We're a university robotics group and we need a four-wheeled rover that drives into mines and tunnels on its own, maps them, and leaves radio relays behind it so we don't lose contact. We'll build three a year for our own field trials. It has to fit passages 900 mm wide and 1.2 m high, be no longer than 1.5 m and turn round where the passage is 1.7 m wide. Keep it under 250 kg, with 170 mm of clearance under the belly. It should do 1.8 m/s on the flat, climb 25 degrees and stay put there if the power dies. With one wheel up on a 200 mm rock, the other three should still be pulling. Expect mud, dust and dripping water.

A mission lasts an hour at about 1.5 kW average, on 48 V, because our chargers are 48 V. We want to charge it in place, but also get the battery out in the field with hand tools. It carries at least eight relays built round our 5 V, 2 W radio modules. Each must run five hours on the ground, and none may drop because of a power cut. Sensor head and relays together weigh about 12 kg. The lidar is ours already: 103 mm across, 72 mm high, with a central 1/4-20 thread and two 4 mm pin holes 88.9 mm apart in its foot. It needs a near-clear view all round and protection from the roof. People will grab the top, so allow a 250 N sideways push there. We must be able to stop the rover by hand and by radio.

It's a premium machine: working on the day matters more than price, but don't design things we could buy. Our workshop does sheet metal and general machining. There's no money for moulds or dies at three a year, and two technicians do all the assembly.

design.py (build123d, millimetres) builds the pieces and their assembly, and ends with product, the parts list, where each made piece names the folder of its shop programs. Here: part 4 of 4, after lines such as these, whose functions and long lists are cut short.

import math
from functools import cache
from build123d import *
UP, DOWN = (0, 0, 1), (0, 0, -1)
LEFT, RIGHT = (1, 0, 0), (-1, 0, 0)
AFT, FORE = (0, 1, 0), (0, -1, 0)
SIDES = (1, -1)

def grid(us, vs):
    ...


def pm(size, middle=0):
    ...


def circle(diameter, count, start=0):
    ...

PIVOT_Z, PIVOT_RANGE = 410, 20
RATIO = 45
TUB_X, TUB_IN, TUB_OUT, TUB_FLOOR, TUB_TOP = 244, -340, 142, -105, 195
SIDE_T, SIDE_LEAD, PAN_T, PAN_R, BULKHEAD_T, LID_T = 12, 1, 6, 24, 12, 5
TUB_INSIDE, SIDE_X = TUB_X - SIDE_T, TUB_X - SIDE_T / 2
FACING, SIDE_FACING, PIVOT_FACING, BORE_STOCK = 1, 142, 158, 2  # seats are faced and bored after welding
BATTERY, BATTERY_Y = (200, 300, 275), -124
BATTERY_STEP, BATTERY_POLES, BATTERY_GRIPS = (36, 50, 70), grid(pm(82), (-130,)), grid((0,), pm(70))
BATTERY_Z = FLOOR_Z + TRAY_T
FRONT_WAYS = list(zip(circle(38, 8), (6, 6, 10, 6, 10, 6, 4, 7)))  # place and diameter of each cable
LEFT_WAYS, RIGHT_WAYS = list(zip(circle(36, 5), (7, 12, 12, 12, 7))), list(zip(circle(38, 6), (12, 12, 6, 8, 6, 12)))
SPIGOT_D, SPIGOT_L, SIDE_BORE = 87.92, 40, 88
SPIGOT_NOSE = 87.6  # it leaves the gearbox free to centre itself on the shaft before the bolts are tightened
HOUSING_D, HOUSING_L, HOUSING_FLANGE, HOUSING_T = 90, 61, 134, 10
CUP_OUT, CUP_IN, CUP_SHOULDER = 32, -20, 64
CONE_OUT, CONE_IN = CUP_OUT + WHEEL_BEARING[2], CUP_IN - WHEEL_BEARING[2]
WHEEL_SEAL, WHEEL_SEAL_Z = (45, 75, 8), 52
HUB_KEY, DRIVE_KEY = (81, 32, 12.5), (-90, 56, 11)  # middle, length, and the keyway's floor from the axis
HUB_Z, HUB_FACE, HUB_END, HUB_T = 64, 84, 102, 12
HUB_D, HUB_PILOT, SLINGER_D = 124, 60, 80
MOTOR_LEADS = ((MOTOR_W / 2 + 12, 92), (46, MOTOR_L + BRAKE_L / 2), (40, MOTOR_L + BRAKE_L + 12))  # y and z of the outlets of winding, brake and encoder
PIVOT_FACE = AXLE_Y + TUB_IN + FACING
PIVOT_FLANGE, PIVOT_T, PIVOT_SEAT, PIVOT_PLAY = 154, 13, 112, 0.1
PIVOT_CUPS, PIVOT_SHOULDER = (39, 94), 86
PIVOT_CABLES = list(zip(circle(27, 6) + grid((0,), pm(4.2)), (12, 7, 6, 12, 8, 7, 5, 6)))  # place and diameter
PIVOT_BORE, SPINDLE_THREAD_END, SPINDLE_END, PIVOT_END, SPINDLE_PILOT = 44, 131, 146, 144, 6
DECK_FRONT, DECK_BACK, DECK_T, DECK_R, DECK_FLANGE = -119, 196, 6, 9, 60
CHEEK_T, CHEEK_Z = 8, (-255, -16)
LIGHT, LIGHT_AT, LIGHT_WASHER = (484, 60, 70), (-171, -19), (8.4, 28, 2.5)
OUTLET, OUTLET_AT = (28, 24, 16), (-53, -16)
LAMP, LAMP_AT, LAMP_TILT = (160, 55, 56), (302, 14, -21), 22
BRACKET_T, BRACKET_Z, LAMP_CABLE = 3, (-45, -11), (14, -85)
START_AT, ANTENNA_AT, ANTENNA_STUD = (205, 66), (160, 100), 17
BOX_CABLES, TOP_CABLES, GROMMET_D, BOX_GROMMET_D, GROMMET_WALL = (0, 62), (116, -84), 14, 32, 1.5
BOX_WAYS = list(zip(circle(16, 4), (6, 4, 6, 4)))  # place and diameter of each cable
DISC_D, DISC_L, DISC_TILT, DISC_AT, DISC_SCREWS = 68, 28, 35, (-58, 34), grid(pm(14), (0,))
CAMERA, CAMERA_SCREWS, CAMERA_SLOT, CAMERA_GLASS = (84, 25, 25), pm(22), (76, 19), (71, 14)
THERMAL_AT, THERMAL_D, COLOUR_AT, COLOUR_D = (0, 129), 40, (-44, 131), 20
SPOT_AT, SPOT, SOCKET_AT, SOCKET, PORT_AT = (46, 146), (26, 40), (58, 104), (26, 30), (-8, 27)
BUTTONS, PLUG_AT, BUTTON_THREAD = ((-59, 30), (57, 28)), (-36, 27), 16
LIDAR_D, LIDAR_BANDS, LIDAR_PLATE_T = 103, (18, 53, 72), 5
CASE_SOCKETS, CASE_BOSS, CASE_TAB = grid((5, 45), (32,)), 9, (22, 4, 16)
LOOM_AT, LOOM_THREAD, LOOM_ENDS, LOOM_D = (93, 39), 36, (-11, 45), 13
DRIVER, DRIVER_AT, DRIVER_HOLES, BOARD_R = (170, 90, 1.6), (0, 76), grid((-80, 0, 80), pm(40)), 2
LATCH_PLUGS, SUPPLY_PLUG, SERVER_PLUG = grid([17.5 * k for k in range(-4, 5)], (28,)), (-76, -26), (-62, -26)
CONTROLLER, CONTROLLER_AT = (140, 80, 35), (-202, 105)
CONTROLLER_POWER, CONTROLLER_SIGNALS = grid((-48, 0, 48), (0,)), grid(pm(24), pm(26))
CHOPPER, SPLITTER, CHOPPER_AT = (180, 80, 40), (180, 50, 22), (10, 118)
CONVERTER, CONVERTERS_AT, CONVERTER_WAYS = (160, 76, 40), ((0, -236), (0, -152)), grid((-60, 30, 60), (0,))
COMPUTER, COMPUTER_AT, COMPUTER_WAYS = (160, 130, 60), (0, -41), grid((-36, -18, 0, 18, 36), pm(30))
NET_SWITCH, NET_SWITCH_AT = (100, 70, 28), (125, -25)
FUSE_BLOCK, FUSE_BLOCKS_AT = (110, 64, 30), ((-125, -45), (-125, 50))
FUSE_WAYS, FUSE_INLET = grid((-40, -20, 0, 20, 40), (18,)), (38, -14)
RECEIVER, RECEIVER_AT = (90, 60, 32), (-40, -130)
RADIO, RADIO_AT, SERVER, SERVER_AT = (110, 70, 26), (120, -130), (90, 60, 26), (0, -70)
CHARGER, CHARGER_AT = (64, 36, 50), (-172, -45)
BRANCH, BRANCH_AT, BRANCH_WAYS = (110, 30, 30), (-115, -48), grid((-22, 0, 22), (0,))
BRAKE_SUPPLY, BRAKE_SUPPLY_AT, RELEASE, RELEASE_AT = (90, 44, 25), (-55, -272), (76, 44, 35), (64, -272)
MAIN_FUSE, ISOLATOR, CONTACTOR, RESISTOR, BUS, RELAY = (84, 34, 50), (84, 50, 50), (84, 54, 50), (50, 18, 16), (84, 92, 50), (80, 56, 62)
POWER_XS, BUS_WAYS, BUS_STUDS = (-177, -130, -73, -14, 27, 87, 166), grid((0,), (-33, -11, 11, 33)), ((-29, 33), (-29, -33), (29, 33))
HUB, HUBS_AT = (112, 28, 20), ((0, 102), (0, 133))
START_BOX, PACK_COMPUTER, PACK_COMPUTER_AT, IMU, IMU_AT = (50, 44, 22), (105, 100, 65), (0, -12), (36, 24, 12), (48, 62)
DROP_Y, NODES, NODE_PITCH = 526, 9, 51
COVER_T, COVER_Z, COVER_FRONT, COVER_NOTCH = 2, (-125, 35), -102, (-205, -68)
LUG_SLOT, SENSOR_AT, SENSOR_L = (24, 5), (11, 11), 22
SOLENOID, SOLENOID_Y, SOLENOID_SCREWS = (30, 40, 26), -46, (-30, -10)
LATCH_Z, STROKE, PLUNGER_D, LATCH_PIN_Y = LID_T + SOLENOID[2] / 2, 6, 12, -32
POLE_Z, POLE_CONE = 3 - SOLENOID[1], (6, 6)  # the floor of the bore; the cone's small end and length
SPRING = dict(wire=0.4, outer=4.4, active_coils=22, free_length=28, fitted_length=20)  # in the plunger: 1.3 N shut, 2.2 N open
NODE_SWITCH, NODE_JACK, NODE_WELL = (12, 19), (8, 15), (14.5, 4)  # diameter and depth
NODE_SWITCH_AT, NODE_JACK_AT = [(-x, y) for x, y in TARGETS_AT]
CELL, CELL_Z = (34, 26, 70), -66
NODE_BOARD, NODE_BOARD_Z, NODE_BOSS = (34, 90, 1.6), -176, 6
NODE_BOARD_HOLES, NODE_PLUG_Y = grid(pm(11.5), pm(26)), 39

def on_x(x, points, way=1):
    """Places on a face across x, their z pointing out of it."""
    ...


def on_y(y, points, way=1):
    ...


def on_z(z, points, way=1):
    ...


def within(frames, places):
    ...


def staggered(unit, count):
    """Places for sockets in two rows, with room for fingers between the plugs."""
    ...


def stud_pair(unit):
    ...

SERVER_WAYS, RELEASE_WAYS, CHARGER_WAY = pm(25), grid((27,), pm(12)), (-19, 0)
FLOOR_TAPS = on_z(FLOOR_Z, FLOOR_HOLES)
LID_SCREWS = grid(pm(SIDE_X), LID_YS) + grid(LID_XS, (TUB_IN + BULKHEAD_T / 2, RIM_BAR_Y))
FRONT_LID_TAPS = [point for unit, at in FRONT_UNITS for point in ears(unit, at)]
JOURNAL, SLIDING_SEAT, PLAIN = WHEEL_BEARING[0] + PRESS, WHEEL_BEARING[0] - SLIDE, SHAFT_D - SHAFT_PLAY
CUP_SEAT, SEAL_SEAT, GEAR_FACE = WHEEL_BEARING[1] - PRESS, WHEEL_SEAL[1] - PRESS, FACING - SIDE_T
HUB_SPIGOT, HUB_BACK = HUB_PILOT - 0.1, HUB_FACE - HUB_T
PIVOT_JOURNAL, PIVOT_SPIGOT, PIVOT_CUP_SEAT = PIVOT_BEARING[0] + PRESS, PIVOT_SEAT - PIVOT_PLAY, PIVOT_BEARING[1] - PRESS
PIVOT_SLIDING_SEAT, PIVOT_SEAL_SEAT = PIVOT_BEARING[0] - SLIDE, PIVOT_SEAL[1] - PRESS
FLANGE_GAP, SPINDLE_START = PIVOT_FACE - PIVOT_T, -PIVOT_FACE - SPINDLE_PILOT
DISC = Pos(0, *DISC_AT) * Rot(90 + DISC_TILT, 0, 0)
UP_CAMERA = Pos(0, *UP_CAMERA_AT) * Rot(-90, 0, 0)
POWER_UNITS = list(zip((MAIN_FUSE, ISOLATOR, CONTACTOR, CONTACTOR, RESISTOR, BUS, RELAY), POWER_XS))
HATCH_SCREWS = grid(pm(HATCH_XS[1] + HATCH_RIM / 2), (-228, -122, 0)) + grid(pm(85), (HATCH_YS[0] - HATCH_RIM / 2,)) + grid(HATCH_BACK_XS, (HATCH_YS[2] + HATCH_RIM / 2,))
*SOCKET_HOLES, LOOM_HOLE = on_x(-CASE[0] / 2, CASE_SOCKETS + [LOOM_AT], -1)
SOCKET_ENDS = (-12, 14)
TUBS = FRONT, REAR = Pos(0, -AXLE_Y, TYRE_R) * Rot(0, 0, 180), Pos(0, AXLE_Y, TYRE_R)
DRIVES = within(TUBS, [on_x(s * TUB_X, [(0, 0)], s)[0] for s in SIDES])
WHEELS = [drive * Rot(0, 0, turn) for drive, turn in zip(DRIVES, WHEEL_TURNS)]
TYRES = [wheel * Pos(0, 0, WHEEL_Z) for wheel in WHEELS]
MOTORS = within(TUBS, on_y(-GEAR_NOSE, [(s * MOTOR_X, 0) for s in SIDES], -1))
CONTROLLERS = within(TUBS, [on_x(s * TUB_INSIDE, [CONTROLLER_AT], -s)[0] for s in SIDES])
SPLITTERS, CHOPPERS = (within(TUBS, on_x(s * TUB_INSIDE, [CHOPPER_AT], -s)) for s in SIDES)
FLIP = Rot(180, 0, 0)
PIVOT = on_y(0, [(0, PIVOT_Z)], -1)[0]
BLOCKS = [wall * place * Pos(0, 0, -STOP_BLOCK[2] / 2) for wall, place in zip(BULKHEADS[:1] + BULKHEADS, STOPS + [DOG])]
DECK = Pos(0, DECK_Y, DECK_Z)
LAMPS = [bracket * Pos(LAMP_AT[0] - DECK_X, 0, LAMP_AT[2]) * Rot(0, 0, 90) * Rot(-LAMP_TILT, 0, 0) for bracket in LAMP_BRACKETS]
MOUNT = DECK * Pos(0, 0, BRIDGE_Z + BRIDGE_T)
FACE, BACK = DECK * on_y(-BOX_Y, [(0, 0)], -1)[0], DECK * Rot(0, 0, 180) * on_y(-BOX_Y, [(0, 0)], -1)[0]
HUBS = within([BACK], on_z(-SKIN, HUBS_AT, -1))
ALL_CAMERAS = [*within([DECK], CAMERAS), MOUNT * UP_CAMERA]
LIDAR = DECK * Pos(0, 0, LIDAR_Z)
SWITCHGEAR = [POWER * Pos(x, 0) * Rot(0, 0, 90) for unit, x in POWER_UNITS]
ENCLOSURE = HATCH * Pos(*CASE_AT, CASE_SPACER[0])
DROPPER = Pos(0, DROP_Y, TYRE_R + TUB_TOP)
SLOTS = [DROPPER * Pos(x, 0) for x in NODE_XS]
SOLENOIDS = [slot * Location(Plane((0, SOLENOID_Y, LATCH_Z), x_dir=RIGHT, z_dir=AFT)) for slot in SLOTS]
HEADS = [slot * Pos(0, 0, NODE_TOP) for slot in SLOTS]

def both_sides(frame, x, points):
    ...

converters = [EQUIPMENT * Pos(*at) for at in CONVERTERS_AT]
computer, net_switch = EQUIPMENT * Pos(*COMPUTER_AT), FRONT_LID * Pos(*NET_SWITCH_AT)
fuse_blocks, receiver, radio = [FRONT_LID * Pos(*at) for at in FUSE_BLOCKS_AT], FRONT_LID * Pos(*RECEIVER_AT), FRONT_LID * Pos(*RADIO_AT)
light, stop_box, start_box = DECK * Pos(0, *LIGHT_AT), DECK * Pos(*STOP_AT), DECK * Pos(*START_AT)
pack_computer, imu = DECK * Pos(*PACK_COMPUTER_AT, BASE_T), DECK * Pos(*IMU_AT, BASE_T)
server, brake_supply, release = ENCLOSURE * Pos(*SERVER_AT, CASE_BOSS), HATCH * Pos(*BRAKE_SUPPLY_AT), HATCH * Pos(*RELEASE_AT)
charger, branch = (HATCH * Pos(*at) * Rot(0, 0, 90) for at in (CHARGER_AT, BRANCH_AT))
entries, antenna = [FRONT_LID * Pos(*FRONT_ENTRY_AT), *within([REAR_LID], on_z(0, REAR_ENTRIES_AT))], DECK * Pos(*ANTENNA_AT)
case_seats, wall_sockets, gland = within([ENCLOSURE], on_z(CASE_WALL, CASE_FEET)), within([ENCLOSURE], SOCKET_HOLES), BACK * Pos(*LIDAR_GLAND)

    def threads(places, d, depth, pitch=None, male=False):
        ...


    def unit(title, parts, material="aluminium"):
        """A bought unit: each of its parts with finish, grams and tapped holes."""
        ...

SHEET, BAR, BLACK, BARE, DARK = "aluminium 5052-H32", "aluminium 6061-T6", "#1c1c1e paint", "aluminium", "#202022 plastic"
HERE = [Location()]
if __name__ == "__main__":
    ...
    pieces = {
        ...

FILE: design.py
        **unit("short inductive proximity switch M8 x 1, 12 V, NPN, flush, 2 mm range", {"Node sensor": ("steel", 10, threads(HERE, 8, LID_T, 1, True))}, "stainless steel 304"),
        **unit("zinc-plated steel disc 12 x 1", {"Node target": ("zinc steel", 0.9)}, "steel DC01"),
        **unit("latching push switch 12 mm, 24 V 1 A, IP67", {"Node switch": (DARK, 6)}, "PA6"),
        **unit("charge socket 8 mm with sealing cap, 12 V 2 A, IP67", {"Node charge socket": (DARK, 3)}, "PA6"),
        **unit("lithium battery pack 7.4 V 3 Ah with protection board and thermistor", {"Node battery": ("#3448a8 plastic", 125)}, "ABS"),
        **unit("mesh radio module 5 V 2 W with two antennas and four spacers", {"Node radio": (DARK, 40)}, "FR4"),
    }

    pieces["Tail pan"]["threads"] = threads(FLOOR_TAPS, 6, PAN_T)

    # ---- Copies by name, and the order in which they go together
    def some(name, count=1, lot=0):
        """The copies of one lot: some("Wheel washer", 5, 1) are the second wheel's five."""
        return [f"{name}-{lot * count + k + 1}" for k in range(count)]

    def one(lot, *names):
        return [f"{name}-{lot + 1}" for name in names]

    def put(copies, way=None, travel=40):
        return {"put": copies, **({"from": [round(v, 6) for v in way], "travel": travel} if way else {})}

    def along(copies, *moves):
        return {"put": copies, "path": [[round(v * length, 6) for v in way] for way, length in moves]}

    def group(name, steps, way=None, travel=40):
        return [{"group": name, "steps": steps}, put(["@" + name], way, travel)]

    def out(place, way=1):
        return tuple(way * place.z_axis.direction)

    def copies_in(steps):
        return [name for step in steps for name in (copies_in(step["steps"]) if "steps" in step else step["put"]) if name[0] != "@"]

    CORNERS = ("front right", "front left", "rear left", "rear right")

    def tub_steps(k, pan, wall):
        sides = [put(one(2 * k + i, "Tub side"), out(DRIVES[2 * k + i])) for i in (0, 1)]
        return [put([pan]), put([wall], UP, 320), put(one(k, "Rim bar"), UP), *sides]

    def drive_steps(k):
        outward, inward, (outer, inner) = out(DRIVES[k]), out(DRIVES[k], -1), (2 * k, 2 * k + 1)
        key_way, motor_way = tuple(WHEELS[k].x_axis.direction), out(MOTORS[k])
        bearing_unit = [
            put(one(k, "Bearing housing")), put(one(outer, "Wheel bearing cup"), outward), put(one(inner, "Wheel bearing cup"), inward),
            *group(CORNERS[k] + " shaft", [put(one(k, "Wheel shaft")), put(one(outer, "Wheel bearing cone"), inward, 200)], outward, 200),
            put(one(inner, "Wheel bearing cone"), inward, 120), put(one(k, "Bearing locknut"), inward, 100), put(one(k, "Wheel seal"), outward, 100),
            put(one(k, "Drive key", "Hub key"), key_way, 10), put(one(k, "Housing O-ring"), inward, 140)]
        motor = one(k, "Motor stator", "Motor rotor", "Motor brake", "Motor encoder")
        gearmotor = [put(one(k, "Gearbox case", "Gearbox output", "Gearbox input")), put(motor, motor_way, 50), put(some("Motor bolt, thread lock", 4, k), motor_way, 30)]
        name = CORNERS[k] + " gearmotor"
        return [*group(CORNERS[k] + " bearing unit", bearing_unit, outward, 140), {"group": name, "steps": gearmotor}, along(["@" + name], (inward, 116), (UP, 290)),
                put(some("Housing washer", 6, k), outward), put(some("Housing bolt, thread lock", 6, k), outward), put(one(k, "Motor controller"), UP, 140), put(some("Controller screw, thread lock", 2, k), inward, 20),
                put(one(k // 2, ("Stop splitter", "Brake chopper")[k % 2]), UP, 140), put(some("Wall unit screw, thread lock", 2, k), inward, 20)]

    def gasket_steps(k):
        return [put(one(k, "Tub gasket"), UP), put(some("Lid spacer", len(LID_SCREWS), k), UP)]

    def wheel_steps(k):
        outward = out(DRIVES[k])
        wheel = [put(one(k, "Wheel")), {"put": one(k, "Inner tube"), "in_place": "opened"}, {"put": one(k, "Tyre"), "in_place": "opened"}]  # levered over the rim
        return [put(one(k, "Hub"), outward, 80), put(one(k, "Hub washer"), outward), put(one(k, "Hub locknut"), outward),
                *group(CORNERS[k] + " wheel", wheel, outward, 120), put(some("Wheel washer", 5, k), outward), put(some("Wheel bolt, thread lock", 5, k), outward)]

    def sideways(name, count, travel=40):
        return [put(some(name, count, k), way, travel) for k, way in enumerate((LEFT, RIGHT))]

    def node_steps(k):
        build, push = group(f"node {k + 1}", [
            put(one(k, "Node sled")), put(one(2 * k, "Node insert"), AFT, 8), put(one(2 * k + 1, "Node insert"), FORE, 8), put(some("Node target", 2, k), UP),
            put(one(k, "Node switch", "Node charge socket"), UP), put(one(k, "Node gasket"), DOWN, 260), put(one(k, "Node battery"), AFT),
            *group(f"node {k + 1} board", [put(one(k, "Node board")), put(one(k, "Node radio"), AFT)], AFT),
            put(some("Node board screw", 4, k), AFT, 22), put(one(k, "Node sleeve"), DOWN, 260), put(one(2 * k, "Node screw, nylon patch"), AFT, 12), put(one(2 * k + 1, "Node screw, nylon patch"), FORE, 12),
            put(one(k, "Node cap"), DOWN)], DOWN, 180)
        return [build, {**push, "aside": {name: [0, -STROKE, 0] for name in one(k, "Latch", "Latch pin", "Solenoid plunger")}}]

    def latch_steps(k):
        return group(f"latch {k + 1}", [
            *group(f"plunger {k + 1}", [put(one(k, "Solenoid plunger")), put(one(k, "Latch"), AFT), put(one(k, "Latch pin"), LEFT, 15), put(one(k, "Latch spring"), FORE, 55)]),
            put(one(k, "Solenoid"), FORE)], UP)

    pivot_unit = [
        put(["Pivot housing-1"]), put(["Pivot bearing cup-1"], AFT), put(["Pivot bearing cup-2"], FORE, 60),
        *group("spindle", [put(["Pivot spindle-1"]), put(["Pivot seal-1"], FORE, 150), put(["Pivot bearing cone-1"], FORE, 150)], AFT, 160),
        put(["Pivot bearing cone-2"], FORE, 60), put(["Pivot locknut-1"], FORE), put(["Pivot front seal-1"], FORE), put(["Pivot cable grommet-1"], AFT)]
    buffers = [put(one(k, "Buffer"), tuple(-s * BLOCKS[k].x_axis.direction), 20) for k, s in enumerate(SIDES)]
    front_tub = [
        *tub_steps(0, "Nose pan-1", "Front bulkhead-1"), put(["Equipment plate-1"], UP, 320), put(some("Equipment screw, thread lock", 4), UP), *drive_steps(0), *drive_steps(1),
        put(some("Converter", 2) + ["Drive computer-1"], UP, 320), put(some("Converter screw, thread lock", 6), UP, 12), put(some("Stop block", 2), AFT), put(some("Stop washer", 4), FORE, 30), put(some("Stop bolt, thread lock", 4), FORE, 30), *buffers]
    rear_tub = [
        *tub_steps(1, "Tail pan-1", "Rear bulkhead-1"), *drive_steps(2), *drive_steps(3), put(["Battery tray-1"], UP, 320), put(["Stop block-3"], FORE), put(some("Stop washer", 2, 2), AFT, 30), put(some("Stop bolt, thread lock", 2, 2), AFT, 30)]
    dropper = [
        put(["Rear lid-1"]), put(some("Hatch nut", len(HATCH_SCREWS)), DOWN), *[step for k in range(NODES) for step in latch_steps(k)], put(some("Solenoid screw, thread lock", 2 * NODES), DOWN),
        put(["Latch guide-1"], UP), put(some("Latch guide screw, thread lock", 4), UP), put(some("Node sensor", NODES), UP)]
    enclosure = [
        put(["Enclosure-1"], UP, 100), put(some("Sealing washer", 4), UP, 80), put(some("Enclosure screw, nylon patch", 4), UP, 80),
        put(one(0, "Ethernet socket", "Supply socket", "Loom connector"), RIGHT, 20), along([*some("Gland nut", 3)[1:], "Loom connector nut-1"], (LEFT, 14), (UP, 60)), put(["Solenoid board-1", "Serial server-1"], UP, 80),
        put(some("Board screw, nylon patch", 6) + some("Server screw, nylon patch", 2), UP, 80), put(["Enclosure lid-1"], UP), put(some("Enclosure lid screw, nylon patch", 4), UP)]
    hatch = [
        put(["Battery hatch-1"]), put(["Lid handle-1", "Vent plug-2"], UP), put(some("Handle screw, thread lock", 2), DOWN), put(["Power panel-1"], UP), put(some("Power panel screw, nylon patch", 4), UP),
        put(one(0, "Main fuse", "Isolator switch", "Precharge resistor", "Bus block", "Safety relay") + some("Contactor", 2), UP), put(some("Switchgear screw, nylon patch", 14), UP),
        put(one(0, "Charging socket", "Branch fuses", "Brake supply", "Brake release switch"), UP), put(some("Socket screw, nylon patch", 8), UP), put(some("Enclosure spacer", 4), UP), *enclosure]
    side_walls = [step for k, (outward, inward) in enumerate(((LEFT, RIGHT), (RIGHT, LEFT))) for step in (*group(f"side wall {k + 1}", [
        put(one(k, "Side rail")), put(one(k, "Side wall", "Side pane"), outward), put(some("Rail screw", 6, k), outward), put(some("Rail locknut", 6, k), inward),
        put(some("Rail post", 2, k), UP), put(some("Post locknut", 2, k), DOWN)], UP, 200), put(some("Wall bolt, thread lock", 3, k), outward))]
    rear_fittings = [
        put(some("Tie rod", 4), UP, 300), put(some("Tray nut, thread lock", 4), UP, 300), *gasket_steps(1), *group("rear lid", dropper, UP), put(some("Rear lid screw, thread lock", len(LID_SCREWS)), UP),
        put(one(0, "Left cable entry", "Right cable entry"), UP), put(some("Node guide", 2), AFT), put(["Tail cover-1"], AFT, 150), put([*some("Dropper bolt, nylon patch", 4), "Cover screw-1"], AFT, 80), *side_walls,
        put(["Hatch gasket-1"], UP, 150), put(some("Hatch spacer", len(HATCH_SCREWS)), UP), put(["Battery-1"], UP, 450), put(some("Battery bar", 2), UP, 160), put(some("Battery locknut", 4), UP),
        *group("hatch", hatch, UP, 170), put(some("Hatch screw, nylon patch", len(HATCH_SCREWS)), UP)]
    box_front = [
        put(["Box front-1"]), put(one(0, "Thermal camera", "Colour camera"), AFT), put(some("Lens screw, thread lock", 4), FORE), put(["Spot lamp-1", *some("Data socket", 2)], FORE),
        put(some("Fitting screw, nylon patch", 6), FORE), put([*some("Push button", 2), "Service socket-1"], FORE), put(some("Panel nut", 3), AFT)]
    box_top = [
        put(["Box top-1"]), put(some("Lidar dowel", 2), UP), *[put(one(k, "Depth camera", "Depth camera window"), DOWN) for k in range(4)], put(some("Camera screw, nylon patch", 8), UP),
        put(["Lidar plate-1", "Vent plug-3"], UP), put(one(0, "Lidar base", "Lidar window", "Lidar cap", "Lidar rotor"), UP), put(["Lidar screw, thread lock-1"], DOWN)]
    sensor_box = [
        put(["Box base-1"]), put(some("Box dowel", 2), DOWN), put(some("Box post", 4), UP), put(some("Post screw, thread lock", 4), DOWN), put(one(0, "Sensor computer", "Inertial unit"), UP, 180),
        put(some("Pack screw, thread lock", 4), UP), *group("box top", box_top, UP), put(some("Box top screw, thread lock", 4), UP), *sideways("Box flank", 1), *group("box front", box_front, FORE),
        *group("box back", [put(["Box back-1"]), put(["Cable gland-1"], AFT), put(["Gland nut-1"], FORE), put(one(0, "Head distributor", "USB hub"), FORE),
                            put(some("Back screw", 4), AFT), put(some("Back locknut", 4), FORE)], AFT), *[put(some("Tie screw, thread lock", 2, k), way) for k, way in enumerate((FORE, LEFT, RIGHT))],
        *[put(some("Panel screw, thread lock", 4, k), way) for k, way in enumerate((FORE, AFT, LEFT, RIGHT))]]
    guard = [put(["Guard bridge-1"]), put(some("Guard hoop", 2), DOWN), put(some("Guard foot", 4), DOWN)]
    top_unit = [
        put(["Top mount-1"]), put(one(0, "Round camera", "Round camera window"), out(MOUNT * DISC)), put(some("Round camera screw, nylon patch", 2), out(MOUNT * DISC, -1), 15),
        put(one(4, "Depth camera", "Depth camera window"), UP), put(some("Camera screw, nylon patch", 2, 4), AFT, 15)]
    deck = [
        put(["Deck-1"]), *group("sensor box", sensor_box, UP), put(some("Box bolt, thread lock", 4), DOWN), put([*some("Grommet", 3), "Box grommet-1"], DOWN), *group("guard", guard, UP, 300), put(some("Guard screw, thread lock", 8), UP, 15),
        *group("top unit", top_unit, UP), put(some("Mount screw, thread lock", 4), UP), put(one(0, "Left deck angle", "Right deck angle"), UP), put(some("Angle screw, thread lock", 4), UP),
        put(some("Angle bolt", 2), FORE), along(some("Angle locknut", 2), (AFT, 12), (UP, 40)),
        put(one(0, "Stop box", "Stop box lid", "Emergency stop button"), UP), put(some("Stop box screw, nylon patch", 2), DOWN), put(one(0, "Reset box", "Reset button"), UP),
        put(some("Reset box screw, nylon patch", 2), UP), put(["Antenna-1"], UP), put(["Antenna locknut-1"], DOWN)]
    front_fittings = [
        *gasket_steps(0), put(["Front lid-1"], UP), put(some("Front lid screw, thread lock", len(LID_SCREWS)), UP), put(one(0, "Front cable entry", "Vent plug"), UP),
        put(one(0, "Network switch", "Stop receiver", "Mesh radio") + some("Fuse block", 2), UP), put(some("Bay screw, nylon patch", len(FRONT_LID_TAPS)), UP),
        put(one(0, "Nose panel", "Nose rail"), FORE), put(some("Nose panel screw, thread lock", 6) + some("Nose rail screw, thread lock", 4), FORE),
        *[step for k, way in enumerate((LEFT, RIGHT)) for step in group(f"cheek {k + 1}", [put(one(k, "Cheek")), put(some("Deck dowel", 2, k), way)], way)],
        *sideways("Cheek bolt, thread lock", 3), put(["Grommet-4"], RIGHT), put(["Grommet-5"], LEFT), *group("deck", deck, UP, 80), put(some("Deck shim", 8), DOWN), *sideways("Deck bolt, thread lock", 2),
        *group("light bar", [put(one(0, "Light bar", "Light bar lens")), *sideways("Light bar washer", 1)], FORE, 80), *sideways("Light bar bolt, thread lock", 1),
        *sideways("Lamp bracket", 1), *sideways("Bracket bolt, thread lock", 2), *[put(one(k, "Side lamp", "Side lamp lens"), way, 80) for k, way in enumerate((LEFT, RIGHT))],
        put(some("Lamp bolt, thread lock", 4)[::3], AFT, 15), put(some("Lamp bolt, thread lock", 4)[1:3], FORE, 15)]
    order = [
        *front_tub, *group("pivot", pivot_unit, AFT, 160), *[along(some(name, 8), (FORE, 160), (UP, 200)) for name in ("Pivot washer", "Pivot bolt, thread lock")],
        *group("rear tub", rear_tub, AFT), *[along(some(name, 8, 1), (AFT, 40), (UP, 200)) for name in ("Pivot washer", "Pivot bolt, thread lock")],
        *front_fittings, *rear_fittings, *[step for k in range(4) for step in wheel_steps(k)], *[step for k in range(NODES) for step in node_steps(k)]]

    # ---- What moves as one
    bodies = {"front": ["Nose pan-1"]}
    for k, corner in enumerate(CORNERS):
        bodies[corner + " wheel"] = one(k, "Wheel shaft", "Bearing locknut", "Drive key", "Hub key", "Gearbox output") + some("Wheel bearing cone", 2, k) + copies_in(wheel_steps(k))
        bodies[corner + " rotor"] = one(k, "Motor rotor", "Gearbox input")
    for k in range(NODES):
        bodies[f"latch {k + 1}"] = one(k, "Solenoid plunger", "Latch", "Latch pin")
        bodies[f"node {k + 1}"] = copies_in(node_steps(k))
    bodies["lidar rotor"] = ["Lidar rotor-1"]
    moving = {name for names in bodies.values() for name in names}
    bodies["rear"] = [name for name in copies_in(rear_tub + rear_fittings) if name not in moving] + [
        "Pivot spindle-1", "Pivot locknut-1", "Pivot cable grommet-1", *some("Pivot bearing cone", 2), *some("Pivot washer", 8, 1), *some("Pivot bolt, thread lock", 8, 1)]

    # Tubs and guard are TIG welded, the tubs watertight; the flanges on them are bedded in liquid gasket, and each screw through tub, lid or hatch in sealant.
    # The sensor box's panels, top and fittings, and the rims and glass of its cameras, are bedded in silicone, its screws in sealant; its computer and base stand in heat-conducting paste.
    # The two cameras on the guard stand in the open, so their seams, glass and plugs are bedded in silicone too.
    # A node's cap, battery and head fittings are bonded with polyurethane, which seals the heads of its two screws too.
    joins = [[f"Guard hoop-{k // 2 + 1}", f"Guard foot-{k + 1}", "weld"] for k in range(4)] + [[hoop, "Guard bridge-1", "weld"] for hoop in some("Guard hoop", 2)]
    for k, (pan, wall) in enumerate((("Nose pan-1", "Front bulkhead-1"), ("Tail pan-1", "Rear bulkhead-1"))):
        joins += [[pan, other, "weld"] for other in (wall, *one(k, "Rim bar"))] + [[side, other, "weld"] for side in some("Tub side", 2, k) for other in (pan, wall, *one(k, "Rim bar"))]
    for k in range(4):
        joins += [[name, f"Bearing housing-{k + 1}", "press"] for name in some("Wheel bearing cup", 2, k) + one(k, "Wheel seal")]
        joins += [[f"Wheel bearing cone-{2 * k + 1}", f"Wheel shaft-{k + 1}", "press"]]
        joins += [[*one(k, "Tyre", "Wheel"), "press"]]  # the air in the tube presses the beads to the rim
    joins += [[name, "Pivot housing-1", "press"] for name in some("Pivot bearing cup", 2) + one(0, "Pivot seal", "Pivot front seal")]
    joins += [["Pivot bearing cone-1", "Pivot spindle-1", "press"]]
    joins += [[name, "Box base-1", "press"] for name in some("Box dowel", 2)] + [[name, "Box top-1", "press"] for name in some("Lidar dowel", 2)]
    joins += [[name, host, "press"] for name, host in zip([*some("Grommet", 5), "Box grommet-1"], ["Deck-1"] * 3 + some("Cheek", 2) + ["Deck-1"])]  # rubber is drawn as fitted
    lamps = [one(0, "Light bar lens", "Light bar")] + [one(k, "Side lamp lens", "Side lamp") for k in range(2)]
    joins += [[*lamp, "glue"] for lamp in lamps]  # the lamp's maker beds each lens in silicone under its bezel
    joins += [[f"{side} cable entry-1", f"{end} lid-1", "press"] for side, end in (("Front", "Front"), ("Left", "Rear"), ("Right", "Rear"))]
    joins += [[name, "Rear lid-1", "press"] for name in some("Hatch nut", len(HATCH_SCREWS))] + [[name, f"Cheek-{k // 2 + 1}", "press"] for k, name in enumerate(some("Deck dowel", 4))]
    joins += [["Pivot cable grommet-1", "Pivot spindle-1", "press"]]
    joins += [[name, f"Node sled-{k // 2 + 1}", "press"] for k, name in enumerate(some("Node insert", 2 * NODES))]  # knurled and melted in
    for k in range(NODES):
        joins += [[*one(k, *pair), how] for *pair, how in (("Latch pin", "Solenoid plunger", "press"), ("Node cap", "Node sleeve", "glue"), ("Node battery", "Node sled", "glue"), ("Node radio", "Node board", "solder"))]
        joins += [[name, f"Node sled-{k + 1}", "glue"] for name in one(k, "Node switch", "Node charge socket") + some("Node target", 2, k)]

    def joint(name, kind, on, at, axis, **more):
        return {"name": name, "type": kind, "on": on, "moves": more.pop("moves", name), "at": list(at.position), "axis": list(axis), **more}

    # The pivot has no drive: the ground sets it. A node falls on past its range, out of the rack.
    joints = [joint("pivot", "hinge", "front", PIVOT, AFT, moves="rear", range=list(pm(PIVOT_RANGE)), holds_by="load"), joint("lidar rotor", "hinge", "front", LIDAR, UP)]
    for k, corner in enumerate(CORNERS):
        joints += [joint(corner + " wheel", "hinge", corner.split()[0], TYRES[k], LEFT), joint(corner + " rotor", "hinge", corner.split()[0], MOTORS[k], AFT)]
    for k in range(NODES):
        joints += [joint(f"latch {k + 1}", "slide", "rear", SOLENOIDS[k], FORE, range=[0, STROKE]),
                   joint(f"node {k + 1}", "slide", "rear", HEADS[k], DOWN, range=[0, 230], after={f"latch {k + 1}": STROKE}, comes_out=True, holds_by=one(k, "Latch", "Node sled"))]

    drives = [{"joint": corner + " wheel", "by": one(k, "Motor stator", "Motor rotor"), "rated": 90, "peak": 180, "speed": 400, "brake": True} for k, corner in enumerate(CORNERS)]
    drives += [{"joint": f"latch {k + 1}", "by": one(k, "Solenoid", "Solenoid plunger"), "rated": 8, "peak": 8, "speed": 80} for k in range(NODES)]
    drives += [{"joint": "lidar rotor", "by": one(0, "Lidar base", "Lidar rotor"), "rated": 0.02, "peak": 0.05, "speed": 3600}]

    # Bearing seats are drawn in the middle of k6, g6 and M7; a spigot's or shaft's play is in its size.
    def seats(face, *fits, across=False):
        """A datum face, and round seats (diameter, z, class, roughness), the first of which is the datum axis."""
        points = [[z, d / 2, 0] if across else [-d / 2, 0, z] for d, z, *_ in fits]
        return {"general": "ISO 2768-mK", "datums": [face, points[0]], "features": [{"at": at, "size": size, "position": 0.04, "ra": ra} for at, (*_, size, ra) in zip(points, fits)]}

    tolerances = {
        "Wheel shaft": seats([20, 0, CONE_OUT], (JOURNAL, CUP_OUT + 8, "js6", 0.8), (SLIDING_SEAT, CUP_IN - 8, "js6", 0.8), (PLAIN, DRIVE_KEY[0], "h6", 0.8), (WHEEL_SEAL[0], WHEEL_SEAL_Z + 4, "h9", 0.8)),
        "Bearing housing": seats([HOUSING_D / 2 + 3, 0, -FACING], (CUP_SEAT, CUP_IN - 5, "JS7", 1.6), (CUP_SEAT, CUP_OUT + 5, "JS7", 1.6), (SEAL_SEAT, WHEEL_SEAL_Z + 4, "H8", 1.6), (SPIGOT_D, -SIDE_T / 2, "h8", 1.6),
                                 (SPIGOT_NOSE, 10 - SPIGOT_L, "h9", 1.6)),
        "Hub": seats([-HUB_PILOT / 2 - 5, 0, HUB_FACE], (HUB_SPIGOT, HUB_FACE + 8, "h8", 1.6)),  # its taper is matched to a plug gauge
        "Tub side": seats([SIDE_T / 2 - FACING, SIDE_BORE / 2 + 5, 0], (SIDE_BORE, 0, "H8", 1.6), across=True),
        **{name: seats([PIVOT_SEAT / 2 + 5, 0, FACING], (PIVOT_SEAT, BULKHEAD_T / 2, "H9", 3.2)) for name in ("Front bulkhead", "Rear bulkhead")},
        "Pivot spindle": seats([PIVOT_SEAT / 2 + 3, 0, -PIVOT_FACE], (PIVOT_JOURNAL, PIVOT_CUPS[0] - 10, "js6", 0.8), (PIVOT_SLIDING_SEAT, PIVOT_CUPS[1] + 10, "js6", 0.8), (PIVOT_SPIGOT, SPINDLE_START + 3, "h8", 1.6)),
        "Pivot housing": seats([PIVOT_SEAT / 2 + 3, 0, PIVOT_FACE], (PIVOT_CUP_SEAT, PIVOT_CUPS[1] + 5, "JS7", 1.6), (PIVOT_CUP_SEAT, PIVOT_CUPS[0] - 5, "JS7", 1.6), (PIVOT_SPIGOT, PIVOT_FACE + 5, "h8", 1.6))}

    # 48 V, 115 A, 200 A peak: battery > 150 A fuse > isolator > two contactors in series (precharge resistor across the second) > bus block, in 35 mm2.
    #   Bus block > 40 A fuse > 2 x 6 mm2 > each motor controller > 4 x 4 mm2 > its motor (20 A, 40 A peak). Hall sensors and encoder share a lead; the controllers hang on one CAN line.
    #   In each tub a chopper on a controller's second DC socket burns what the battery won't take, up to 750 W, and the tub's wall cools it.
    # 48 V, from behind the isolator to the branch fuses: 20 A to both converters, so that a stop leaves computers and radio on; 5 A to the brake supply; 30 A to the charging socket (58 V, 25 A).
    # 24 V, 4 A: brake supply > safety relay > both contactor coils, and by two contacts in series > release switch > stop line > a splitter in each tub > each safe torque off input.
    #   Two more cores of that lead take the stop line through the controller's brake contact and back to the splitter > its motor's brake (0.5 A).
    #   So a stop shuts all four brakes whatever the motors put on the bus, and a brake is open only while its controller holds the wheel.
    #   For towing, the key switch cuts the stop line and feeds the brakes alone from its 24 V inlet, by a core of its own and a diode for each brake.
    # Stop loop, two channels: stop button > reset box > stop receiver > safety relay. The receiver opens it on a radio order, or after 0.5 s without a valid message.
    #   Messages: hand transmitter > relays > mesh radio > network switch > drive computer > stop receiver. The drive program itself hands them on, so that its failure opens the loop too.
    # 12 V, 30 A, first converter > first fuse block: drive computer 7.5 A, network switch 2 A, mesh radio 2 A, head distributor 7.5 A (sensor computer and spot lamp; the two buttons switch it).
    # 12 V, 30 A, second converter > second fuse block: light bar 15 A, side lamps 3 A each, stop receiver 2 A, solenoid board 7.5 A (3 A a solenoid, one at a time).
    # Sensor computer: six depth cameras, lidar (data and 12 V in one lead), network switch and USB hub (5 V: thermal and colour camera, inertial unit, three panel sockets).
    # Drop orders: drive computer > network switch > serial server > solenoid board > one solenoid; each node sensor has an input there.
    # 7.4 V, 0.4 A in each node: battery > node board > 5 V > radio; switch and charge socket sit in its head.
    RED, GREY, SOOT, ORANGE, YELLOW, GREEN, VIOLET = (colour + " rubber" for colour in ("red", "grey", "black", "orange", "yellow", "green", "violet"))
    WIDEST_BEND, GRIP = 60, 10
    cables = []

    def cable(d, finish, *way, body=None):
        """It runs from corner to corner, each rounded as widely as its legs allow."""
        points = [Vector(point) for step in way for point in (step if isinstance(step, list) else [step])]
        legs = [b - a for a, b in zip(points, points[1:])]
        headings = [leg.normalized() for leg in legs]
        bends = [0, *[math.tan(math.radians(a.get_angle(b)) / 2) for a, b in zip(legs, legs[1:])], 0]
        room = [leg.length / max(a + b, 1e-6) for leg, a, b in zip(legs, bends, bends[1:])]
        through = [(points[0], headings[0])]
        for corner, bend, before, after, *radii in zip(points[1:], bends[1:], headings, headings[1:], room, room[1:]):
            radius = min(*radii, WIDEST_BEND)
            crown = corner + (after - before) * (radius * bend * math.hypot(1, bend) / (1 + math.hypot(1, bend)) / 2)
            through += [(corner - before * radius * bend, before), (crown, (before + after).normalized()), (corner + after * radius * bend, after)]
        through.append((points[-1], headings[-1]))
        through = [step for step, following in zip(through, through[1:]) if (step[0] - following[0]).length > 0.5] + through[-1:]
        cables.append({"d": d, "finish": finish, "through": [[body or ("rear" if point.Y > 0 else "front"), list(point), list(heading)] for point, heading in through]})

    def on(place, *lengths):
        return [(place * Pos(0, 0, length)).position for length in lengths]

    def leave(socket, *lengths):
        return on(socket, 0, *lengths)

    def reach(socket, *lengths):
        return on(socket, *lengths, 0)

    def cross(hole, start, end):
        return on(hole, start, math.copysign(GRIP, start), math.copysign(GRIP, end), end)

    def through_pivot(k, start, end):
        return on(PIVOT * Pos(*PIVOT_CABLES[k][0]), *sorted((start, SPINDLE_START, SPINDLE_END, end), reverse=start > end))

    def mouths(frame, size, ways):
        """The sockets on a unit's top, by their places or their number."""
        return within([frame], on_z(size[2] + 4, staggered(size, ways) if isinstance(ways, int) else ways))

    def lugs(frame, size, poles=None):
        return [place.position for place in within([frame], on_z(size[2] + 8, poles or stud_pair(size)))]

    def facing_down(frame, *at):
        return frame * Pos(*at) * FLIP

    front_way, left_way, right_way = (within([entry], on_z(-LID_T / 2, [at for at, d in ways])) for entry, ways in zip(entries, (FRONT_WAYS, LEFT_WAYS, RIGHT_WAYS)))
    box_way, top_way = within([DECK * Pos(*BOX_CABLES)], on_z(2, [at for at, d in BOX_WAYS])), within([DECK * Pos(*TOP_CABLES)], on_z(-DECK_T / 2, circle(5, 2)))
    lamp_way, gland_way = both_sides(DECK, TUB_X + CHEEK_T / 2, [LAMP_CABLE]), gland * Pos(0, 0, 2)
    pole = lugs(REAR * Pos(0, BATTERY_Y, BATTERY_Z - BATTERY_STEP[2]), BATTERY, BATTERY_POLES)
    stud = [lugs(frame, size, BUS_STUDS if size == BUS else None) for frame, (size, x) in zip(SWITCHGEAR, POWER_UNITS)]
    coil, resistor = [mouths(frame, CONTACTOR, [(0, 0)])[0] for frame in SWITCHGEAR[2:4]], within(SWITCHGEAR[4:5], on_z(RESISTOR[2], grid(pm(20), (0,))))
    bus, relay, tow, brake_volts = mouths(SWITCHGEAR[5], BUS, BUS_WAYS), mouths(SWITCHGEAR[6], RELAY, 5), mouths(release, RELEASE, RELEASE_WAYS), mouths(brake_supply, BRAKE_SUPPLY, 2)
    branch_stud, branch_way, (charge,) = lugs(branch, BRANCH), mouths(branch, BRANCH, BRANCH_WAYS), mouths(charger, CHARGER, [CHARGER_WAY])
    dc_link, phases, dc_in, can_in, feedback, torque_off, can_out = zip(*[mouths(frame, CONTROLLER, CONTROLLER_POWER + CONTROLLER_SIGNALS) for frame in CONTROLLERS])
    winding, brake, encoder = (within(MOTORS, on_y(y, [(0, z)])) for y, z in MOTOR_LEADS)
    splitter, chopper = [mouths(frame, SPLITTER, 6) for frame in SPLITTERS], [mouths(frame, CHOPPER, [(0, 0)])[0] for frame in CHOPPERS]
    converter, fuse = [mouths(frame, CONVERTER, CONVERTER_WAYS) for frame in converters], [mouths(frame, FUSE_BLOCK, [FUSE_INLET, *FUSE_WAYS]) for frame in fuse_blocks]
    drive_port, sensor_port = mouths(computer, COMPUTER, COMPUTER_WAYS), mouths(pack_computer, PACK_COMPUTER, COMPUTER_WAYS)
    net, stop, mesh = mouths(net_switch, NET_SWITCH, 5), mouths(receiver, RECEIVER, 5), mouths(radio, RADIO, 3)
    head_volts, usb = (mouths(frame, HUB, 7) for frame in HUBS)
    coax, reset = facing_down(antenna, 0, 0, -ANTENNA_STUD), [facing_down(start_box, x, 0, 7) for x in pm(2.7)]

    camera, panel = within(ALL_CAMERAS, on_y(CAMERA[1] / 2, [(0, -CAMERA[2] / 2)])), [facing_down(FACE, *at, -depth) for at, depth in (
        (THERMAL_AT, 34), (COLOUR_AT, 17), (SOCKET_AT, 10), (PORT_AT, 10), (PLUG_AT, 12), (SPOT_AT, 10), (BUTTONS[0], 14), (BUTTONS[1], 14))]
    outside, inside = within(wall_sockets, [Pos(0, 0, SOCKET_ENDS[1])]), [facing_down(frame, 0, 0, SOCKET_ENDS[0]) for frame in wall_sockets]
    serial = within([server], on_y(SERVER[1] / 2 + 4, grid(SERVER_WAYS, (SERVER[2] / 2 - 2,))))
    board_supply, board_serial, *board_latch = within([ENCLOSURE * Pos(*DRIVER_AT)], on_z(CASE_BOSS + 8, [SUPPLY_PLUG, SERVER_PLUG, *LATCH_PLUGS]))

    # Battery, switchgear and branches
    cable(12, RED, pole[0], (-93, 94, 412), cross(right_way[0], -40, 41), (-169, 117, 573), stud[0][0])
    cable(12, SOOT, pole[1], (92, 98, 412), cross(left_way[2], -40, 40), (147, 107, 573), stud[5][1])
    for first, end, second in ((0, 1, 1), (1, 0, 2), (2, 1, 3), (3, 0, 5)):
        cable(12, RED, stud[first][end], stud[second][end])
    cable(2.5, RED, stud[3][0], (15, 154, 573), reach(resistor[0], 18))
    cable(2.5, RED, stud[3][1], (10, 197, 573), reach(resistor[1], 22))
    cable(8, RED, stud[1][0], (-97, 163, 573), (-101, 211, 573), (-111, 252, 541), branch_stud[0])
    cable(8, SOOT, stud[5][2], (-96, 225, 573), (-100, 336, 541), branch_stud[1])
    cable(10, ORANGE, leave(branch_way[2], 30), reach(charge, 59))
    cable(5, SOOT, leave(branch_way[0], 23), reach(brake_volts[0], 87))
    cable(8, SOOT, leave(branch_way[1], 32), (-236, 173, 548), cross(right_way[3], 47, -50), through_pivot(4, -62, 186), reach(converter[0][2], 30))
    cable(8, SOOT, leave(converter[0][1], 40), reach(converter[1][2], 40))

    # Drives: supplies, choppers, motors, encoders, CAN
    cable(12, SOOT, leave(bus[2], 50), cross(right_way[5], 43, -45), through_pivot(3, -66, 187), reach(dc_in[0], 30))
    cable(12, SOOT, leave(bus[1], 80), cross(left_way[3], 40, -45), through_pivot(0, -64, 187), reach(dc_in[1], 30))
    cable(12, SOOT, leave(bus[0], 110), cross(left_way[1], 41, -40), reach(dc_in[2], 45))
    cable(12, SOOT, leave(bus[3], 53), cross(right_way[1], 40, -40), reach(dc_in[3], 52))
    cable(8, SOOT, leave(dc_link[1], 30), (183, -206, 411), reach(chopper[0], 30))
    cable(8, SOOT, leave(dc_link[3], 51), reach(chopper[1], 39))
    for socket, lead in zip(phases, winding):
        cable(12, ORANGE, socket.position, reach(lead, socket.position.Z - lead.position.Z))
    cable(5, GREEN, leave(feedback[0], 23), reach(encoder[0], 23))
    cable(5, GREEN, leave(feedback[1], 23), reach(encoder[1], 23))
    cable(5, GREEN, leave(feedback[2], 23), reach(encoder[2], 23))
    cable(5, GREEN, leave(feedback[3], 23), reach(encoder[3], 30))
    cable(5, VIOLET, leave(drive_port[0], 23), reach(can_in[1], 31))
    cable(5, VIOLET, leave(can_out[1], 27), (-56, -147, 431), reach(can_in[0], 23))
    cable(5, VIOLET, leave(can_out[0], 75), through_pivot(6, 169, -79), (-106, 77, 384), reach(can_in[3], 23))
    cable(5, VIOLET, leave(can_out[3], 30), (-9, 17, 438), (86, 61, 400), reach(can_in[2], 23))

    # Stop loop, contactor coils, stop line, brakes and safe torque off
    cable(5, GREY, leave(facing_down(stop_box, 0, 0, 9), 18, 41), (-33, -423, 565), (173, -327, 669), reach(reset[0], 39, 16))
    cable(5, GREY, leave(reset[1], 16, 39), reach(stop[0], 23))
    cable(4, GREY, leave(drive_port[2], 20), cross(front_way[6], -30, 30), (-5, -274, 535), reach(stop[4], 20))
    cable(7, GREY, leave(stop[3], 30), cross(front_way[7], 39, -39), (7, -192, 428), through_pivot(1, 175, -51), cross(left_way[4], -61, 59), reach(relay[1], 52))
    cable(5, SOOT, leave(brake_volts[1], 23), (70, 126, 568), reach(relay[3], 23))
    cable(3, GREY, leave(relay[4], 17), reach(coil[0], 17))
    cable(3, GREY, leave(relay[2], 17), reach(coil[1], 38))
    cable(7, YELLOW, leave(relay[0], 43), (130, 129, 624), reach(tow[1], 71))
    cable(7, YELLOW, leave(tow[0], 59), cross(left_way[0], 39, -43), (194, 255, 438), reach(splitter[1][1], 29))
    cable(7, YELLOW, leave(splitter[1][0], 29), (100, 75, 410), through_pivot(5, -51, 175), (-150, -287, 418), reach(splitter[0][1], 29))
    cable(4, YELLOW, leave(splitter[0][2], 21), (-195, -206, 372), reach(brake[0], 20))
    cable(4, YELLOW, leave(splitter[0][3], 21), (-190, -296, 435), reach(torque_off[0], 23))
    cable(4, YELLOW, leave(splitter[0][4], 20), reach(brake[1], 20))
    cable(4, YELLOW, leave(splitter[0][5], 20), reach(torque_off[1], 22))
    cable(4, YELLOW, leave(splitter[1][2], 21), (195, 201, 374), reach(brake[2], 20))
    cable(4, YELLOW, leave(splitter[1][3], 22), reach(torque_off[2], 21))
    cable(4, YELLOW, leave(splitter[1][4], 45), (-111, 395, 377), reach(brake[3], 21))
    cable(4, YELLOW, leave(splitter[1][5], 20), (-110, 388, 362), reach(torque_off[3], 20))

    # 12 V
    cable(10, RED, leave(converter[0][0], 30), cross(front_way[4], -40, 40), reach(fuse[0][0], 58))
    cable(10, RED, leave(converter[1][0], 57), cross(front_way[2], -40, 40), reach(fuse[1][0], 48))
    cable(6, SOOT, leave(fuse[0][5], 112), cross(front_way[5], 36, -36), (0, -321, 435), reach(drive_port[1], 27))
    cable(4, SOOT, leave(fuse[0][4], 21), (-82, -362, 542), reach(net[4], 22))
    cable(4, SOOT, leave(fuse[0][2], 44), reach(mesh[0], 20))
    cable(6, RED, leave(fuse[0][3], 26), (44, -316, 659), cross(box_way[0], -36, 58), reach(head_volts[3], 39))
    cable(6, RED, leave(light * on_x(OUTLET_AT[0] + OUTLET[0] / 2, [(OUTLET_AT[1], -(LIGHT[2] + OUTLET[2]) / 2)])[0], 45), reach(fuse[1][3], 26))
    cable(4, RED, leave(facing_down(LAMPS[0], 0, 0, -LAMP[2] / 2), 20), cross(lamp_way[0], 30, -30), (198, -561, 584), reach(fuse[1][1], 20))
    cable(4, RED, leave(facing_down(LAMPS[1], 0, 0, -LAMP[2] / 2), 20), cross(lamp_way[1], 30, -30), (-89, -457, 590), (54, -484, 555), reach(fuse[1][2], 20))
    cable(4, SOOT, leave(fuse[1][4], 21), reach(stop[2], 45))
    cable(6, SOOT, leave(fuse[1][5], 26), cross(front_way[3], 36, -49), through_pivot(7, 172, -61), (-118, 28, 454), cross(right_way[4], -42, 36), (-205, 164, 573), (-148, 317, 564),
          reach(outside[1], 26))
    cable(5, RED, leave(inside[1], 15), reach(board_supply, 22))

    # Network
    cable(6, GREY, leave(drive_port[9], 26), cross(front_way[1], -36, 36), reach(net[0], 25))
    cable(6, GREY, leave(net[2], 26), (-101, -341, 572), cross(box_way[2], -36, 36), reach(sensor_port[3], 181))
    cable(6, GREY, leave(net[3], 26), reach(mesh[2], 30))
    cable(5, SOOT, leave(mesh[1], 23), reach(coax, 23))
    cable(6, GREY, leave(net[1], 26), cross(front_way[0], 36, -38), through_pivot(2, 172, -49), (-96, 78, 463), cross(right_way[2], -57, 37), (-186, 152, 589), reach(outside[0], 26))
    cable(5, GREY, leave(inside[0], 23), reach(serial[0], 23))
    cable(4, GREY, leave(serial[1], 20), reach(board_serial, 24))

    # Sensor head
    cable(4, GREY, leave(MOUNT * DISC * on_x(DISC_D / 2, [(0, 10)])[0], 30), (113, -479, 965), cross(top_way[1], 50, -30), cross(box_way[3], -30, 30), (-1, -338, 783), reach(sensor_port[5], 86))
    cable(4, GREY, leave(MOUNT * UP_CAMERA * on_x(CAMERA[0] / 2, [(0, -12)])[0], 30), (119, -478, 968), cross(top_way[0], 50, -30), cross(box_way[1], -30, 61), reach(sensor_port[7], 36))
    cable(6, SOOT, leave(LIDAR * on_y(LIDAR_D / 2 + 8, [(0, 9)])[0], 85), on(gland_way, 53.5, 25, -GRIP, -36), reach(sensor_port[9], 26))
    cable(3, SOOT, leave(camera[0], 17), reach(sensor_port[2], 17))
    cable(3, SOOT, leave(camera[1], 17), reach(sensor_port[8], 17))
    cable(3, SOOT, leave(camera[2], 17), reach(sensor_port[0], 17))
    cable(3, SOOT, leave(camera[3], 17), reach(sensor_port[1], 17))
    cable(4, RED, leave(head_volts[2], 20), reach(sensor_port[6], 23))
    cable(3, SOOT, leave(usb[3], 17), reach(sensor_port[4], 17))
    cable(3, SOOT, leave(panel[0], 17), reach(usb[4], 17))
    cable(3, SOOT, leave(panel[1], 49), reach(usb[6], 18))
    cable(3, SOOT, leave(panel[2], 17), reach(usb[1], 17))
    cable(3, SOOT, leave(panel[3], 17), reach(usb[2], 134))
    cable(3, SOOT, leave(panel[4], 17), (-34, -453, 779), reach(usb[5], 17))
    cable(3, SOOT, leave(imu * Pos(0, 0, IMU[2]), 17), reach(usb[0], 18))
    cable(2, RED, leave(panel[5], 14), reach(head_volts[4], 14))
    cable(2, SOOT, leave(panel[6], 14), (-55, -385, 779), reach(head_volts[5], 14))
    cable(2, SOOT, leave(panel[7], 14), (54, -381, 782), reach(head_volts[1], 14))

    # The dropper's 18 leads leave the loom connector as one bundle, and peel off it at their slots; each core has a pole of its own.
    loom, bundle = ENCLOSURE * LOOM_HOLE, sorted(circle(5.2, 6) + circle(10.2, 12, 15), reverse=True)
    loom_plug, loom_turn = on(loom, LOOM_ENDS[1], TUB_INSIDE + loom.position.X)
    loom_foot = (DROPPER * Pos(-TUB_INSIDE, COVER_FRONT, LID_T + LOOM_D / 2 + 0.5)).position

    def dropper_lead(finish, place, slot, *corners):
        shift, slope, way = Vector(0, *place), (loom_foot - loom_turn).normalized(), [(slot * Pos(*corner)).position for corner in corners]
        outward, mirrored, lane = Vector(RIGHT) * shift.dot(slope), shift - slope * 2 * shift.dot(slope), loom_foot + shift
        cable(2.5, finish, loom_plug + mirrored, loom_turn + mirrored + outward, lane + outward, (way[0].X, lane.Y, lane.Z), way)

    for k, (slot, head) in enumerate(zip(SLOTS, HEADS)):
        pin, plug = (loom * Pos(5 - 5 * (k % 3), 5 - 5 * (k // 3), LOOM_ENDS[0])).position, board_latch[k].position
        cable(4, SOOT, plug, (plug.X, plug.Y, pin.Z), (plug.X - 22, pin.Y, pin.Z), pin)
        dropper_lead(RED, bundle[2 * k], slot, (23, SOLENOID_Y - 20, LATCH_Z), (SOLENOID[0] / 2, SOLENOID_Y - 20, LATCH_Z))
        dropper_lead(GREY, bundle[2 * k + 1], slot, (28, SOLENOID_Y - 20, LATCH_Z), (28, SOLENOID_Y, SENSOR_L + 8.5), (*SENSOR_AT, SENSOR_L + 8.5), (*SENSOR_AT, SENSOR_L))
        cell_z, plug_z = CELL_Z - CELL[2] / 2, NODE_BOARD_Z + NODE_PLUG_Y
        for d, finish, corners in (
                (1.5, RED, [(10, 6, cell_z), (10, 6, plug_z), (7, -3, plug_z)]), (1.5, SOOT, [(12, 6, cell_z), (12, 6, plug_z), (9, -3, plug_z)]),
                (2, GREY, [(*NODE_SWITCH_AT, -NODE_WELL[1] - NODE_SWITCH[1]), (*NODE_SWITCH_AT, -28), (-15, 16, -45), (-15, 16, plug_z), (-12, -3, plug_z)]),
                (2, SOOT, [(*NODE_JACK_AT, -NODE_WELL[1] - NODE_JACK[1]), (*NODE_JACK_AT, -27), (0, 16, -27), (0, 16, -50), (-11.5, 16, -80), (-11.5, 16, plug_z), (-8, -3, plug_z)])):
            cable(d, finish, [(head * Pos(*corner)).position for corner in corners], body=f"node {k + 1}")

    product = {
        "name": "Four-wheeled underground exploration rover",
        "yearly": 3,
        "pieces": pieces,
        "bodies": bodies,
        "joins": joins,
        "joints": joints,
        "drives": drives,
        "stops": [{"joint": "pivot", "at": s * PIVOT_RANGE, "between": ["Stop block-3", f"Buffer-{k + 1}"]} for k, s in enumerate((-1, 1))],
        "couples": [{"follows": corner + " rotor", "drive": corner + " wheel", "ratio": RATIO, "between": one(k, "Gearbox input", "Gearbox output"), "unit": True} for k, corner in enumerate(CORNERS)],
        "springs": [{"copy": f"Latch spring-{k + 1}", "from": ["rear", list((place * Pos(0, 0, POLE_Z)).position)],
                     "to": [f"latch {k + 1}", list((place * Pos(0, 0, POLE_Z + SPRING["fitted_length"])).position)]} for k, place in enumerate(SOLENOIDS)],
        "rolls": {"along": list(FORE), "wheels": [[corner + " wheel", f"Tyre-{k + 1}"] for k, corner in enumerate(CORNERS)]},
        "tools": [{"on": "Deck-1", "at": list(DECK.position), "payload_kg": 12}],
        "tolerances": tolerances,
        "cables": cables,
        "order": order,
        "show": [
            {"move": {"roll": 1400, "lidar rotor": 2160}, "seconds": 3},
            {"move": {"roll": 1100, "lidar rotor": 2880}, "seconds": 1},
            {"move": {"latch 5": STROKE}, "seconds": 0.3},
            {"move": {"node 5": 230}, "seconds": 0.6},
            {"move": {"latch 5": 0}, "seconds": 0.3},
            {"move": {"lidar rotor": 3600}, "seconds": 1}],
        "spec": {"grams": 227000, "size": [805, 1300, 1050], "volts": 48, "watts": 1500, "run_hours": 1, "use": "vehicle, outdoor",
                 # A wheel's peak torque; an axle's weight on one wheel, against a pivot stop; a hand on the guard
                 "loads": [{"joint": "front left wheel", "newton_metres": 180}, {"joint": "pivot", "newton_metres": 390}, {"on": "Guard bridge-1", "newtons": 250, "way": list(LEFT)}]},
    }
